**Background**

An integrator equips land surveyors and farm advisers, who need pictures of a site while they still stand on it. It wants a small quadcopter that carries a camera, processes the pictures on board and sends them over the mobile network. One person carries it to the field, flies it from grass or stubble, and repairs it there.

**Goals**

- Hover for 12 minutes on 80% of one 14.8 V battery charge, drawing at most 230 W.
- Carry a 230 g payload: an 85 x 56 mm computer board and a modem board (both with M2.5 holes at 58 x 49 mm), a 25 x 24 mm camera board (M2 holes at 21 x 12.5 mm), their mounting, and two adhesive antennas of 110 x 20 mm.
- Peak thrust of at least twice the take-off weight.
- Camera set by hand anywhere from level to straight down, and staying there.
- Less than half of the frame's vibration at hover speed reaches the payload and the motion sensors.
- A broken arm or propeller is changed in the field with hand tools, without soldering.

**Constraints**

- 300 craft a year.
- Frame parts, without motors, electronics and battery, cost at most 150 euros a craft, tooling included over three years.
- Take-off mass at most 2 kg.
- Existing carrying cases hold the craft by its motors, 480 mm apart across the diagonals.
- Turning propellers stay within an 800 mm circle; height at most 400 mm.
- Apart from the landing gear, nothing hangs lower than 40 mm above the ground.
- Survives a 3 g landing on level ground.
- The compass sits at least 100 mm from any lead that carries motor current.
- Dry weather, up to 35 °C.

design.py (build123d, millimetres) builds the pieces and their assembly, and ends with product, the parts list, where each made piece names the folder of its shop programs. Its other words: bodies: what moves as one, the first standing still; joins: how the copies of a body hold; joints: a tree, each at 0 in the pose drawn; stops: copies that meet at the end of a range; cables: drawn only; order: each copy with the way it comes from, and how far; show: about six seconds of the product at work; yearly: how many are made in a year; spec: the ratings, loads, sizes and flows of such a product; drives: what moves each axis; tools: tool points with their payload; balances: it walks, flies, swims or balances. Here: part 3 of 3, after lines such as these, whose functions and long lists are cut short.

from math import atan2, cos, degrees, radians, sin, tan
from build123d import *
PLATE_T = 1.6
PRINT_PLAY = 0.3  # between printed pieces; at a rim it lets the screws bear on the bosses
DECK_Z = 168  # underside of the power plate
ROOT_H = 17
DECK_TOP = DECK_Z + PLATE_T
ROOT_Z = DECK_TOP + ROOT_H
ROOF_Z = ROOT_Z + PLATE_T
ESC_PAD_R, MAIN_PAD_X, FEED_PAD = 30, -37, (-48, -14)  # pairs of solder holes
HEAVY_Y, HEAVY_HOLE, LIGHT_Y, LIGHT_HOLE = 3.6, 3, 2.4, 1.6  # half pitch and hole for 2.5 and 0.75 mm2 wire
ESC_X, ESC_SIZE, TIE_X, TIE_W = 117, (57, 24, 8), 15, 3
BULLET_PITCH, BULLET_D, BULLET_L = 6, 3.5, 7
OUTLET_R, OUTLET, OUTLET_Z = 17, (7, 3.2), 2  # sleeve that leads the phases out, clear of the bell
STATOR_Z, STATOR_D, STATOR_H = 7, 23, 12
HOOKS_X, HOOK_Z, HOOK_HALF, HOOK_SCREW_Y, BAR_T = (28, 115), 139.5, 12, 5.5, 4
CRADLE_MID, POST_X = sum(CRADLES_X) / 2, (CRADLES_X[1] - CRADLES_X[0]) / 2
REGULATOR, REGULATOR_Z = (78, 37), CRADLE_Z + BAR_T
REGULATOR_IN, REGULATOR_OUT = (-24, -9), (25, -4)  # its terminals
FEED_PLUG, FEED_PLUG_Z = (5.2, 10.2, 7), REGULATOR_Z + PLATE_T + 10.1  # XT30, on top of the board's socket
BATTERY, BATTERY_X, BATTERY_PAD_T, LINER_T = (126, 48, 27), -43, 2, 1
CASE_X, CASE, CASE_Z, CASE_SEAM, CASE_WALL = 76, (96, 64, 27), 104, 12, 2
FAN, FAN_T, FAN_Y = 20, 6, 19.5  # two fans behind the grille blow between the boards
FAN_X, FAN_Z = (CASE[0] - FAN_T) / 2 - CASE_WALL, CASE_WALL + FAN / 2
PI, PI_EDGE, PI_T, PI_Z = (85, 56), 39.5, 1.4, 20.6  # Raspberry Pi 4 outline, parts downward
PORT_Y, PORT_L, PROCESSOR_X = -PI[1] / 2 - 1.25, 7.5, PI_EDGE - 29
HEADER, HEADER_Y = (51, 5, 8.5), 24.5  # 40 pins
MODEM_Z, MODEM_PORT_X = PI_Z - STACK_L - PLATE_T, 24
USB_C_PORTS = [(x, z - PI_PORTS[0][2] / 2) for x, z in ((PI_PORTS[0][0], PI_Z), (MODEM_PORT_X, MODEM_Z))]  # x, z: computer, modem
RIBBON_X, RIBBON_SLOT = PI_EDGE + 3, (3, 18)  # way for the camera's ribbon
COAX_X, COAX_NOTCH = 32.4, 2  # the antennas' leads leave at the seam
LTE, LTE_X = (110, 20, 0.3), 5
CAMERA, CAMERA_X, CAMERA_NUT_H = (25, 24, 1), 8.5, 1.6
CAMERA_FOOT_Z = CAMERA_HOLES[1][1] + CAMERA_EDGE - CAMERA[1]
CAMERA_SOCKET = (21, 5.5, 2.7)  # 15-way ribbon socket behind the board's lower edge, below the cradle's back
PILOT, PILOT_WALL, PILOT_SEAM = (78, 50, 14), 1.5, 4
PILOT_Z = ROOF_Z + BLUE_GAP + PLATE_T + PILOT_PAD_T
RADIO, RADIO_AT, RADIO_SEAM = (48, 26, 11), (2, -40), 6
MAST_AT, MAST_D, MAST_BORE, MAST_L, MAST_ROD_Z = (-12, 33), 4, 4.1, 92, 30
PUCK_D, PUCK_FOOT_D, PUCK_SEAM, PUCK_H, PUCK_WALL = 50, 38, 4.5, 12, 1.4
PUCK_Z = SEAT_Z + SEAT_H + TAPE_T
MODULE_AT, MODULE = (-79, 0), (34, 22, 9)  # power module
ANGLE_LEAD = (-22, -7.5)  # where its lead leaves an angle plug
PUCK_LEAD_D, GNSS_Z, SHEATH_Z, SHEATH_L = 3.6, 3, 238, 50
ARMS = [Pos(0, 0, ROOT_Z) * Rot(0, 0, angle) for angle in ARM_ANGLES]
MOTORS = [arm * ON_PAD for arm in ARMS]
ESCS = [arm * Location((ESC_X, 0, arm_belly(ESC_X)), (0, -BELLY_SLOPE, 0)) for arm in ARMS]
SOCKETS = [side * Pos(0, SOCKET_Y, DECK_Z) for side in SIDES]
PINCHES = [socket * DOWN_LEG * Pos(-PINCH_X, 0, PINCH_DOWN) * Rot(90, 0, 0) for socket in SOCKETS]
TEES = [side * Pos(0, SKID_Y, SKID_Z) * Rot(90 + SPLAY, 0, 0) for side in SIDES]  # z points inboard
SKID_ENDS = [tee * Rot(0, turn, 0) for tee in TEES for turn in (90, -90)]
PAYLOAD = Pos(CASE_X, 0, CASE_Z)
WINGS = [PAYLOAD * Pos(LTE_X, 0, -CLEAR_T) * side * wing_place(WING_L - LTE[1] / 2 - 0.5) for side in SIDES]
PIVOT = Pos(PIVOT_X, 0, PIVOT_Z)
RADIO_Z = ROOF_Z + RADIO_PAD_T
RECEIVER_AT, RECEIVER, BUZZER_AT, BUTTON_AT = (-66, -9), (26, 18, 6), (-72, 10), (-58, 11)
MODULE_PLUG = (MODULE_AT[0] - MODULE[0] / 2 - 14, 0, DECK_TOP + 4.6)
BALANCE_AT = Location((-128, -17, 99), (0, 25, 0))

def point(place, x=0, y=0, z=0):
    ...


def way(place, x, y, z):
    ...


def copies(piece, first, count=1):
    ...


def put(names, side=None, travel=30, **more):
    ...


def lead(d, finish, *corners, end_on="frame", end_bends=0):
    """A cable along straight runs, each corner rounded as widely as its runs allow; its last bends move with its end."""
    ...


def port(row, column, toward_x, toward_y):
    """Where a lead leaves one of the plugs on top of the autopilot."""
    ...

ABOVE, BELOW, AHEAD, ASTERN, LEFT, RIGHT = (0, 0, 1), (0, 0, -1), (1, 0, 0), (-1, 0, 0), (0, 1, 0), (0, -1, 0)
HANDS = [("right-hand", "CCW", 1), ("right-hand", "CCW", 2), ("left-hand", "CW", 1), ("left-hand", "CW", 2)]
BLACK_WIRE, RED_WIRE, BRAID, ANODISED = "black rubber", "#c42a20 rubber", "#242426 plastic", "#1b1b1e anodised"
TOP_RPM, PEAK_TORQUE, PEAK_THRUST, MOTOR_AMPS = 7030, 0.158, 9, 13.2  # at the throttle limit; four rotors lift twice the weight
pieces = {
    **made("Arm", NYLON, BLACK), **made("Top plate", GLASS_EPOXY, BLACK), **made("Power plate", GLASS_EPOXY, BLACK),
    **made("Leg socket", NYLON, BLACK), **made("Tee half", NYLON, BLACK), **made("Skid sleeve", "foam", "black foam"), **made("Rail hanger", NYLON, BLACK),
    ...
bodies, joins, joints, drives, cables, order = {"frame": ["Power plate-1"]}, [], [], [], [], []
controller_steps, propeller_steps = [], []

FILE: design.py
for i, (hand, sense, number) in enumerate(HANDS):
    n, motor, at_arm = i + 1, MOTORS[i], ARMS[i]
    rotor, base_name, bell_name, nut_name, propeller = f"rotor {n}", f"Motor base-{n}", f"Motor bell {hand}-{number}", f"Hub nut {hand}-{number}", f"Propeller {sense}-{number}"
    root_inserts, foot_inserts, bullets = copies("Root insert", 4 * i + 1, 4), copies("Foot insert", 2 * i + 1, 2), copies("Bullet plug", 3 * i + 1, 3)
    up, down = way(motor, 0, 0, 1), way(motor, 0, 0, -1)
    bodies[rotor] = [bell_name, propeller, nut_name]
    joints.append({"name": rotor, "type": "hinge", "on": "frame", "moves": rotor, "at": point(motor, 0, 0, STATOR_Z), "axis": up})
    drives.append({"joint": rotor, "by": [base_name, bell_name], "rated": 0.1, "peak": PEAK_TORQUE, "speed": TOP_RPM * 6})
    joins += [*[[name, f"Arm-{n}", "press"] for name in root_inserts + foot_inserts],  # knurled inserts, set in hot
              *[[name, f"Speed controller-{n}", "press"] for name in bullets],  # sprung contacts that pull out by hand
              [f"Arm rod-{n}", f"Arm-{n}", "glue"], [f"Cable tie-{n}", f"Arm-{n}", "tie"], [f"Cable tie-{n}", f"Speed controller-{n}", "tie"]]
    order.append({"group": f"arm {n}", "steps": [put(f"Arm-{n}"), put(root_inserts, ABOVE, 10), put(foot_inserts, BELOW, 10), put(f"Arm rod-{n}", down, 20), put([base_name, bell_name], up, 15),
                                                put(copies("Motor screw", 4 * i + 1, 4), down, 15)]})
    controller_steps += [put(f"Speed controller-{n}", way(ESCS[i], 0, 0, -1), 20), put(bullets, way(ESCS[i], 1, 0, 0), 10), put(f"Cable tie-{n}", in_place="tied")]
    propeller_steps.append(put([propeller, nut_name], up, 15))
    for k in (-1, 0, 1):  # three phases, 20 AWG
        cables.append(lead(1.6, BLACK_WIRE, point(motor, -OUTLET_R, 1.8 * k, OUTLET_Z), point(motor, -OUTLET_R - 3, 1.8 * k, OUTLET_Z), point(at_arm, 209.5, 1.9 * k, 20), point(at_arm, 204.5, 2 * k, -5),
                           point(ESCS[i], ESC_SIZE[0] + 14, k * BULLET_PITCH, -ESC_SIZE[2] / 2), point(ESCS[i], ESC_SIZE[0] + 9, k * BULLET_PITCH, -ESC_SIZE[2] / 2)))
    for side, colour in ((1, RED_WIRE), (-1, BLACK_WIRE)):  # supply, 16 AWG
        cables.append(lead(2.4, colour, point(ESCS[i], 0, 6 * side, -4), point(at_arm, 98, 6 * side, -12.5), point(at_arm, 78, HEAVY_Y * side, -14), point(at_arm, 46, HEAVY_Y * side, -14),
                           point(at_arm, ESC_PAD_R + 3, HEAVY_Y * side, -6), point(at_arm, ESC_PAD_R, HEAVY_Y * side, -ROOT_H)))
    pin_y, window_x = (-3, 8, 3, -8)[i], 5 if i % 2 == 0 else -2
    cables.append(lead(1.4, "white plastic", point(ESCS[i], 0, 9.5, -4), point(at_arm, 100, 9.5, -13), point(at_arm, 82, 0, -14), point(at_arm, 26, 0, -13), (window_x, pin_y, ROOT_Z - 11), (window_x, pin_y, ROOF_Z + 9),
                       (-50, pin_y, ROOF_Z + 9), (-50, pin_y, PILOT_Z + 9), (-PILOT[0] / 2, pin_y, PILOT_Z + 9)))

for i, (socket_at, tee_at) in enumerate(zip(SOCKETS, TEES)):
    n, halves = i + 1, copies("Tee half", 2 * i + 1, 2)
    inboard, outboard, up_leg = way(tee_at, 0, 0, 1), way(tee_at, 0, 0, -1), way(tee_at, 0, 1, 0)
    ends = [(f"Skid sleeve-{k + 1}", f"Skid cap-{k + 1}", way(SKID_ENDS[k], 0, 0, 1)) for k in (2 * i, 2 * i + 1)]
    joins += [*[[name, f"Skid tube-{n}", "press"] for end in ends for name in end[:2]],  # stretched on
              # the pinch screw and the screws in the tee's ears are tightened to 0.15 N m, the tee's bolt to 0.3 N m
              [f"Leg tube-{n}", f"Leg socket-{n}", "clamp"], *[[half, f"{tube} tube-{n}", "clamp"] for half in halves for tube in ("Leg", "Skid")]]
    order.append({"group": f"leg {n}", "steps": [
        put(halves[1]), put(copies("Tee nut", 3 * i + 1, 3), outboard, 10), put(f"Skid tube-{n}", inboard, 20), put(f"Leg tube-{n}", inboard, 25), put(halves[0], inboard, 20),
        put([*copies("Tee screw", 2 * i + 1, 2), f"Tee bolt-{n}"], inboard, 25), *[put(name, side, 120) for *names, side in ends for name in names],
        put(f"Leg socket-{n}", up_leg, 25), put(f"Pinch screw-{n}", way(PINCHES[i], 0, 0, 1), 15), put(f"Pinch nut-{n}", way(PINCHES[i], 0, 0, -1), 10)]})

EYE_OWNERS = [*copies("Rail hanger", 1, 4), *[name for name in copies("Payload hook", 1, 2) + copies("Battery hanger", 1, 2) for _ in range(2)]]
for i, owner in enumerate(EYE_OWNERS):
    joins += [[f"Grommet-{i + 1}", owner, "snap"], [f"Grommet-{i + 1}", f"Rail-{i % 2 + 1}", "press"]]  # pushed on wet with alcohol; the rubber grips once dry
for owner in dict.fromkeys(EYE_OWNERS):
    number = int(owner[-1])
    inserts = {"Rail hanger": copies("Hanger insert", 2 * number - 1, 2), "Payload hook": copies("Hook insert", 2 * number - 1, 2)}.get(owner[:-2], [])
    joins += [[name, owner, "press"] for name in inserts]  # knurled inserts, set in hot
    order.append({"group": owner.lower(), "steps": [put(owner), put([f"Grommet-{i + 1}" for i, o in enumerate(EYE_OWNERS) if o == owner], AHEAD, 12), *[put(name, ABOVE, 10) for name in inserts]]})

joins += [
    ["Battery pad-1", "Battery tray-1", "glue"], ["Battery liner-1", "Battery pad-1", "glue"], ["Satellite receiver-1", "Puck base-1", "glue"], ["Puck dome-1", "Puck base-1", "glue"],
    *[[name, plate, "snap"] for name in copies("Payload damper", 1, 4) for plate in ("Upper damper plate-1", "Lower damper plate-1")],
    *[[name, plate, "snap"] for name in copies("Autopilot damper", 1, 4) for plate in ("Top plate-1", "Autopilot plate-1")],
    *[[f"Keeper tie-{n}", f"Payload damper-{n}", "tie"] for n in (1, 2, 3, 4)],
    # drawn tight and closed on itself by hook and loop
    ["Battery strap-1", "Battery-1", "tie"], ["Battery strap-1", "Battery tray-1", "tie"],
    # plugs in sprung sockets, which pull out by hand
    ["Angle plug-1", "Computer-1", "press"], ["Angle plug-2", "Modem-1", "press"], *[[name, "Computer-1", "press"] for name in ("USB plug-1", "Serial plug-1")], ["Battery plug-1", "Power module-1", "press"],
    # self-adhesive backs and double-sided tape
    ["Heat sink-1", "Computer-1", "glue"], *[[name, "Computer tub-1", "glue"] for name in copies("Fan", 1, 2)], ["Barometer foam-1", "Autopilot cover-1", "glue"],
    *[[name, "Antenna plate-1", "glue"] for name in copies("Flat antenna", 1, 2)],
    ["Autopilot pad-1", "Autopilot plate-1", "glue"], ["Autopilot pad-1", "Autopilot base-1", "glue"], ["Radio pad-1", "Top plate-1", "glue"], ["Radio pad-1", "Telemetry radio-1", "glue"],
    *[[name, "Top plate-1", "glue"] for name in ("Control receiver-1", "Buzzer-1", "Safety button-1")], ["Power module-1", "Power plate-1", "glue"],
    ["Puck pad-1", "Mast seat-1", "glue"], ["Puck pad-1", "Puck base-1", "glue"]]

# The camera is tilted by hand, from level to straight down
bodies["camera"] = ["Camera cradle-1", "Camera-1", "Camera lens-1", *copies("Camera screw", 1, 4), *copies("Camera nut", 1, 4),
                    *[name for piece in ("Friction washer", "Pivot screw", "Pivot nut") for name in copies(piece, 1, 2)]]
joints.append({"name": "camera tilt", "type": "hinge", "on": "frame", "moves": "camera", "at": point(PIVOT), "axis": list(LEFT), "range": [0, 90], "holds_by": ["Friction washer-1", "Camera yoke-1"]})

order += [
    {"group": "camera", "steps": [put("Camera cradle-1"), put(["Camera-1", "Camera lens-1"], AHEAD, 10), put(copies("Camera nut", 1, 4), ASTERN, 15), put(copies("Camera screw", 1, 4), AHEAD, 15),
                                  put("Pivot nut-1", LEFT, 6), put("Pivot nut-2", RIGHT, 6), put("Friction washer-1", RIGHT, 8), put("Friction washer-2", LEFT, 8)]},
    {"group": "tub", "steps": [put("Computer tub-1"), put(copies("Fan", 1, 2), ABOVE, 15)]},
    {"group": "tray", "steps": [put("Battery tray-1"), put("Battery stop-1", ABOVE, 15), put(copies("Stop screw", 1, 2), BELOW, 15), put(copies("Stop nut", 1, 2), ABOVE, 8)]},
    {"group": "computer", "steps": [
        put("Computer lid-1"), put("Lower damper plate-1", ABOVE, 10), put(copies("Payload damper", 1, 4), ABOVE, 15), put("Computer-1", BELOW, 30), put("Heat sink-1", BELOW, 25),
        put(copies("Stack standoff", 1, 4), BELOW, 25), put(copies("Lid screw", 1, 4), ABOVE, 20), put("Modem-1", BELOW, 15), put("@tub", BELOW, 25), put("Antenna plate-1", BELOW, 20),
        put("Camera yoke-1", BELOW, 30), put(copies("Tub screw", 1, 4), BELOW, 25), *[put(f"Flat antenna-{i + 1}", way(wing, 0, 0, 1), 10) for i, wing in enumerate(WINGS)],
        put("@camera", AHEAD, 25), put("Pivot screw-1", RIGHT, 15), put("Pivot screw-2", LEFT, 15),
        put(copies("Angle plug", 1, 2), RIGHT, 12), put(["USB plug-1", "Serial plug-1"], ASTERN, 15), put("Upper damper plate-1", ABOVE, 10), put(copies("Keeper tie", 1, 4), in_place="tied")]},
    {"group": "undercarriage", "steps": [
        put("@payload hook-1"), put(copies("Rail", 1, 2), AHEAD, 170), put("@battery hanger-2", ASTERN, 125), put(["@rail hanger-1", "@rail hanger-2"], AHEAD, 75), put(["@rail hanger-3", "@rail hanger-4"], ASTERN, 75),
        put("@battery hanger-1", ASTERN, 55), put("Regulator board-1", ABOVE, 45), put("Feed plug-1", ABOVE, 25), put(copies("Regulator screw", 1, 4), ABOVE, 40), put(copies("Tray standoff", 1, 4), BELOW, 10),
        put("@tray", BELOW, 15), put(copies("Tray screw", 1, 4), BELOW, 10), put("Battery pad-1", BELOW, 10), put("Battery liner-1", BELOW, 10),
        put("@computer", AHEAD, 125), put("@payload hook-2", AHEAD, 25), put(copies("Hook screw", 1, 4), ABOVE, 30)]},
    {"group": "roof", "steps": [put("Top plate-1"), put("Mast foot-1", ABOVE, 10), put(copies("Mast screw", 1, 2), BELOW, 10), put(copies("Autopilot damper", 1, 4), ABOVE, 10), put("Autopilot plate-1", ABOVE, 35)]},
    {"group": "cover", "steps": [put("Autopilot cover-1"), put("Barometer foam-1", BELOW, 12)]},
    {"group": "autopilot", "steps": [put("Autopilot base-1"), put("Autopilot board-1", ABOVE, 10), put("@cover", ABOVE, 20), put(copies("Autopilot screw", 1, 4), BELOW, 15)]},
    {"group": "radio", "steps": [put("Telemetry radio-1"), put("Whip antenna-1", ASTERN, 12)]},
    {"group": "puck", "steps": [put("Puck base-1"), put("Satellite receiver-1", ABOVE, 10), put("Puck dome-1", ABOVE, 12)]},
    # the controllers' and the power module's leads are soldered to the bare plate on a preheater; an arm goes over them, and parts from its controller at the bullet plugs
    put("Power plate-1"), put(["@leg 1", "@leg 2"], BELOW, 20), put(copies("Socket screw", 1, 8), BELOW, 12), put(copies("Socket nut", 1, 8), ABOVE, 10), put("Power module-1", ABOVE, 12),
    *[put(f"@arm {n}", ABOVE, 25) for n in (1, 2, 3, 4)], put(copies("Foot screw", 1, 8), BELOW, 12), *controller_steps,
    put("@undercarriage", BELOW, 180), put(copies("Hanger screw", 1, 8), ABOVE, 30), put("@roof", ABOVE, 20), put(copies("Root screw", 1, 16), ABOVE, 30),
    put("Autopilot pad-1", ABOVE, 10), put("@autopilot", ABOVE, 30), put("Radio pad-1", RIGHT, 25), put("@radio", RIGHT, 35), put(["Control receiver-1", "Buzzer-1", "Safety button-1"], ABOVE, 40),
    put("Mast rod-1", ABOVE, 20), put("Mast sleeve-1", ABOVE, 80), put("Mast seat-1", ABOVE, 15), put(copies("Set screw", 1, 2), LEFT, 10), put("Puck pad-1", ABOVE, 5), put("@puck", ABOVE, 10),
    put("Battery-1", ASTERN, 150), put("Battery strap-1", in_place="wound"), put("Balance plug-1", ASTERN, 20),  # both plugs come on the battery's leads
    *propeller_steps, put("Battery plug-1", ASTERN, 15)]

# Supply rails
#   14.8 V, 45 A at peak: battery, 12 AWG leads, XT60 plug, power module (60 A), 12 AWG leads, J1 of the power plate, 60 A fuse.
#     J2 to J5, 16 AWG: four speed controllers (20 A each); three 20 AWG phases from each to its motor (15 A; 13.2 A at peak).
#     5 A fuse, J6, 20 AWG, 1.2 A: XT30 plug, J1 of the regulator board.
#   5.3 V, 3 A: power module, six-core loom, autopilot; from its sockets the satellite receiver and compass, radio, control receiver, buzzer and safety button.
#   5 V, 3 A: J2 of the regulator board, USB-C lead, computer; from its sockets the modem (USB), the camera (ribbon) and both fans (header); 2.1 A in all.
# Limits: the autopilot scales the throttle by the pack's voltage, so that a motor gets 10.8 V at most (7030 rpm, 13.2 A) even from a fresh pack;
#   it also throttles back when the power module reads over 50 A.
# Signals
#   Autopilot outputs 1 to 4: one lead to each speed controller, which senses the rotor by its idle phase; there are no encoders.
#   There are no brakes, and electric braking is off, since it would unscrew the propellers.
#   Computer to autopilot: from the bridge in the serial plug, TX, RX and ground to a telemetry socket, whose 5 V pin stays open.
#   Modem to the flat antennas: two coaxial leads.
# Stopping: the safety button and the radio's kill switch cut all four motor signals; the XT60 plug isolates the battery.
#   The flight pack has no cut-out of its own: the autopilot reads its voltage at the power module, sounds the buzzer and lands at 14 V.
TAIL, PORT_Z, USB_X, USB_Z = BATTERY_X - BATTERY[0] / 2, PILOT_Z + PILOT[2] + 3, CASE_X + PI_EDGE - PI[0] - 8.2, CASE_Z + PI_Z - 4.5
PLUG_X, MODULE_X, PUCK_LEAD_Z, SHEATH_X = MODULE_PLUG[0] - 9, MODULE_AT[0] + MODULE[0] / 2, PUCK_Z + PUCK_SEAM + 0.5, MAST_AT[0] - MAST_D
ANGLE_ENDS = [point(PAYLOAD, x + ANGLE_LEAD[0], PORT_Y + ANGLE_LEAD[1], z) for x, z in USB_C_PORTS]
MODEM_TOP, COAX_Z, HEADER_Z = MODEM_Z + PLATE_T, CASE_SEAM - PRINT_PLAY - COAX_NOTCH / 2, PI_Z - HEADER[2]
CAMERA_MOUTH_X = CAMERA_X - CAMERA_SOCKET[2] / 2
cables += [
    lead(4, BLACK_WIRE, (TAIL, -14, 94), (-126, -20, 96), (-168, -20, 70), (-198, -10, 112), (-178, -3.6, 152), (PLUG_X - 4, -3.6, MODULE_PLUG[2]), (PLUG_X, -3.6, MODULE_PLUG[2])),
    lead(4, RED_WIRE, (TAIL, -14, 87), (-126, -20, 87), (-172, -20, 58), (-210, -6, 112), (-184, 3.6, 146), (PLUG_X - 4, 3.6, MODULE_PLUG[2]), (PLUG_X, 3.6, MODULE_PLUG[2])),
    lead(2, BLACK_WIRE, (TAIL, -6, 93), (-116, -13, 93), point(BALANCE_AT, 3.5, 0, 2)),
    *[lead(3.6, colour, (MODULE_X, y, DECK_TOP + 6), (MAIN_PAD_X - 8, y, DECK_TOP + 8), (MAIN_PAD_X, y, DECK_TOP)) for colour, y in ((RED_WIRE, HEAVY_Y), (BLACK_WIRE, -HEAVY_Y))],
    *[lead(1.8, colour, (FEED_PAD[0], FEED_PAD[1] + y, DECK_Z), (FEED_PAD[0], FEED_PAD[1] + y, 159), (CRADLE_MID + REGULATOR_IN[0], REGULATOR_IN[1] + y, 159),
           (CRADLE_MID + REGULATOR_IN[0], REGULATOR_IN[1] + y, FEED_PLUG_Z + FEED_PLUG[2])) for colour, y in ((RED_WIRE, LIGHT_Y), (BLACK_WIRE, -LIGHT_Y))],
    lead(3, BLACK_WIRE, (CRADLE_MID + REGULATOR_OUT[0], REGULATOR_OUT[1], REGULATOR_Z + PLATE_T), (-17, -4, 146), (12, -8, 136), (54, -14, 138), (54, -40, 138), (56, -46, 114.5), (72, *ANGLE_ENDS[0][1:]), ANGLE_ENDS[0]),
    lead(3, BLACK_WIRE, ANGLE_ENDS[1], (54, -38, 108.5), (USB_X, -56, 117), (USB_X, -29.5, USB_Z)),
    lead(4, BRAID, (USB_X, 9.5, USB_Z), (19, 33, 122), (2, 0, 151), (2, 0, 179), (51, -12, 176), (49, -19, 203), (48, -18, PORT_Z + 6), port(2, 0, 1, 0)),
    lead(4, BRAID, (MODULE_X, 0, DECK_TOP + 6.5), (-45, 0, 182), (-14, 3, 183), (10, 7, 184), (56, 5, 174), (51, 17, 197), (33, 33, 198), (26, 34, PORT_Z + 4), port(2, 2, 0, 1)),
    lead(4, BRAID, (RADIO_AT[0] + RADIO[0] / 2 + 2, RADIO_AT[1], RADIO_Z + RADIO_SEAM - 1), (43, -37, 197), (36, -29, PORT_Z + 2), port(1, 0, 0, -1)),
    lead(3.2, BLACK_WIRE, (MAST_AT[0] - 19, MAST_AT[1], PUCK_LEAD_Z), (-50, MAST_AT[1], PUCK_LEAD_Z), (-50, MAST_AT[1], PUCK_LEAD_Z - 19.5), (SHEATH_X, MAST_AT[1], PUCK_LEAD_Z - 17),
         (SHEATH_X, MAST_AT[1], SHEATH_Z - 5), (-30, 42, 208), (-10, 47, 196), (14, 42, 198), (14, 32, PORT_Z + 1), port(1, 2, 0, 1)),
    lead(2, BLACK_WIRE, (RECEIVER_AT[0] + 4, -14, ROOF_Z + RECEIVER[2]), (-56, -14, PILOT_Z + 9), (-PILOT[0] / 2, -14, PILOT_Z + 9)),
    lead(1.5, RED_WIRE, (BUTTON_AT[0] + 4.5, BUTTON_AT[1], ROOF_Z + 3), (-44, 14, 193), (-30, 26, 195), (2, 27, 195), (2, 28, PORT_Z + 2), port(0, 2, 0, 1)),
    lead(1.5, BLACK_WIRE, (*BUZZER_AT, ROOF_Z + 6), (-70, 14, 200), (-36, 26.5, 198), (-6, 27, 198), (-6, 30, PORT_Z + 4), (-7, 0, PORT_Z), port(0, 1, -1, 0)),
    lead(0.3, "white plastic", point(PAYLOAD, -6, -14, PI_Z), point(PAYLOAD, -6, -14, MODEM_TOP + 0.5), point(PAYLOAD, RIBBON_X, 0, MODEM_TOP + 1.5), point(PAYLOAD, RIBBON_X, 0, -9), point(PIVOT, -7, 0, 16), point(PIVOT, -7, 0, CAMERA_FOOT_Z - 7),
         point(PIVOT, CAMERA_MOUTH_X, 0, CAMERA_FOOT_Z - 7), point(PIVOT, CAMERA_MOUTH_X, 0, CAMERA_FOOT_Z), end_on="camera", end_bends=2),
    *[lead(1.1, colour, point(PAYLOAD, COAX_X, 14 * side, MODEM_TOP), point(PAYLOAD, COAX_X, 19 * side, COAX_Z), point(PAYLOAD, COAX_X, 38 * side, COAX_Z), (131, 48 * side, 108), (140, 64 * side, 96), point(wing, side * 42, 0, LTE[2]))
      for wing, side, colour in zip(WINGS, (-1, 1), ("white plastic", BLACK_WIRE))],
    *[lead(1, RED_WIRE, point(PAYLOAD, FAN_X - FAN_T / 2, y, FAN_Z + 2), point(PAYLOAD, *bend, MODEM_TOP + 1), point(PAYLOAD, x, HEADER_Y, MODEM_TOP + 0.5), point(PAYLOAD, x, HEADER_Y, HEADER_Z))
      for x, y, bend in ((26, -FAN_Y, (26, -FAN_Y)), (23, FAN_Y, (31, FAN_Y)))]]

product = {
    "name": "Field survey quadcopter",
    "yearly": 300,
    "pieces": pieces,
    "bodies": bodies,
    "joins": joins,
    "joints": joints,
    "stops": [{"joint": "camera tilt", "at": angle, "between": ["Camera cradle-1", "Camera yoke-1"]} for angle in (0, 90)],
    "drives": drives,
    "tools": [{"on": "Upper damper plate-1", "at": [CASE_X, 0, HOOK_Z + BAR_T], "payload_kg": 0.23}],
    "balances": True,  # it flies
    "cables": cables,
    "order": order,
    "show": [{"move": {"camera tilt": 90}, "seconds": 1.2},
             {"move": {"rotor 1": 360, "rotor 2": 360, "rotor 3": -360, "rotor 4": -360}, "seconds": 1.2},
             {"move": {"rotor 1": 2520, "rotor 2": 2520, "rotor 3": -2520, "rotor 4": -2520}, "seconds": 3, "steady": True},
             {"move": {"camera tilt": 0}, "seconds": 0.8}],
    "spec": {"grams": 1750, "volts": 14.8, "watts": 230, "run_hours": 0.2,
             "loads": [*[{"on": f"Motor base-{i + 1}", "newtons": PEAK_THRUST, "way": way(motor, 0, 0, 1), "at": point(motor)} for i, motor in enumerate(MOTORS)],  # peak thrust
                       {"on": "Power plate-1", "newtons": 52, "way": list(BELOW), "at": [0, 0, DECK_TOP]}]},  # a landing at 3 g
}
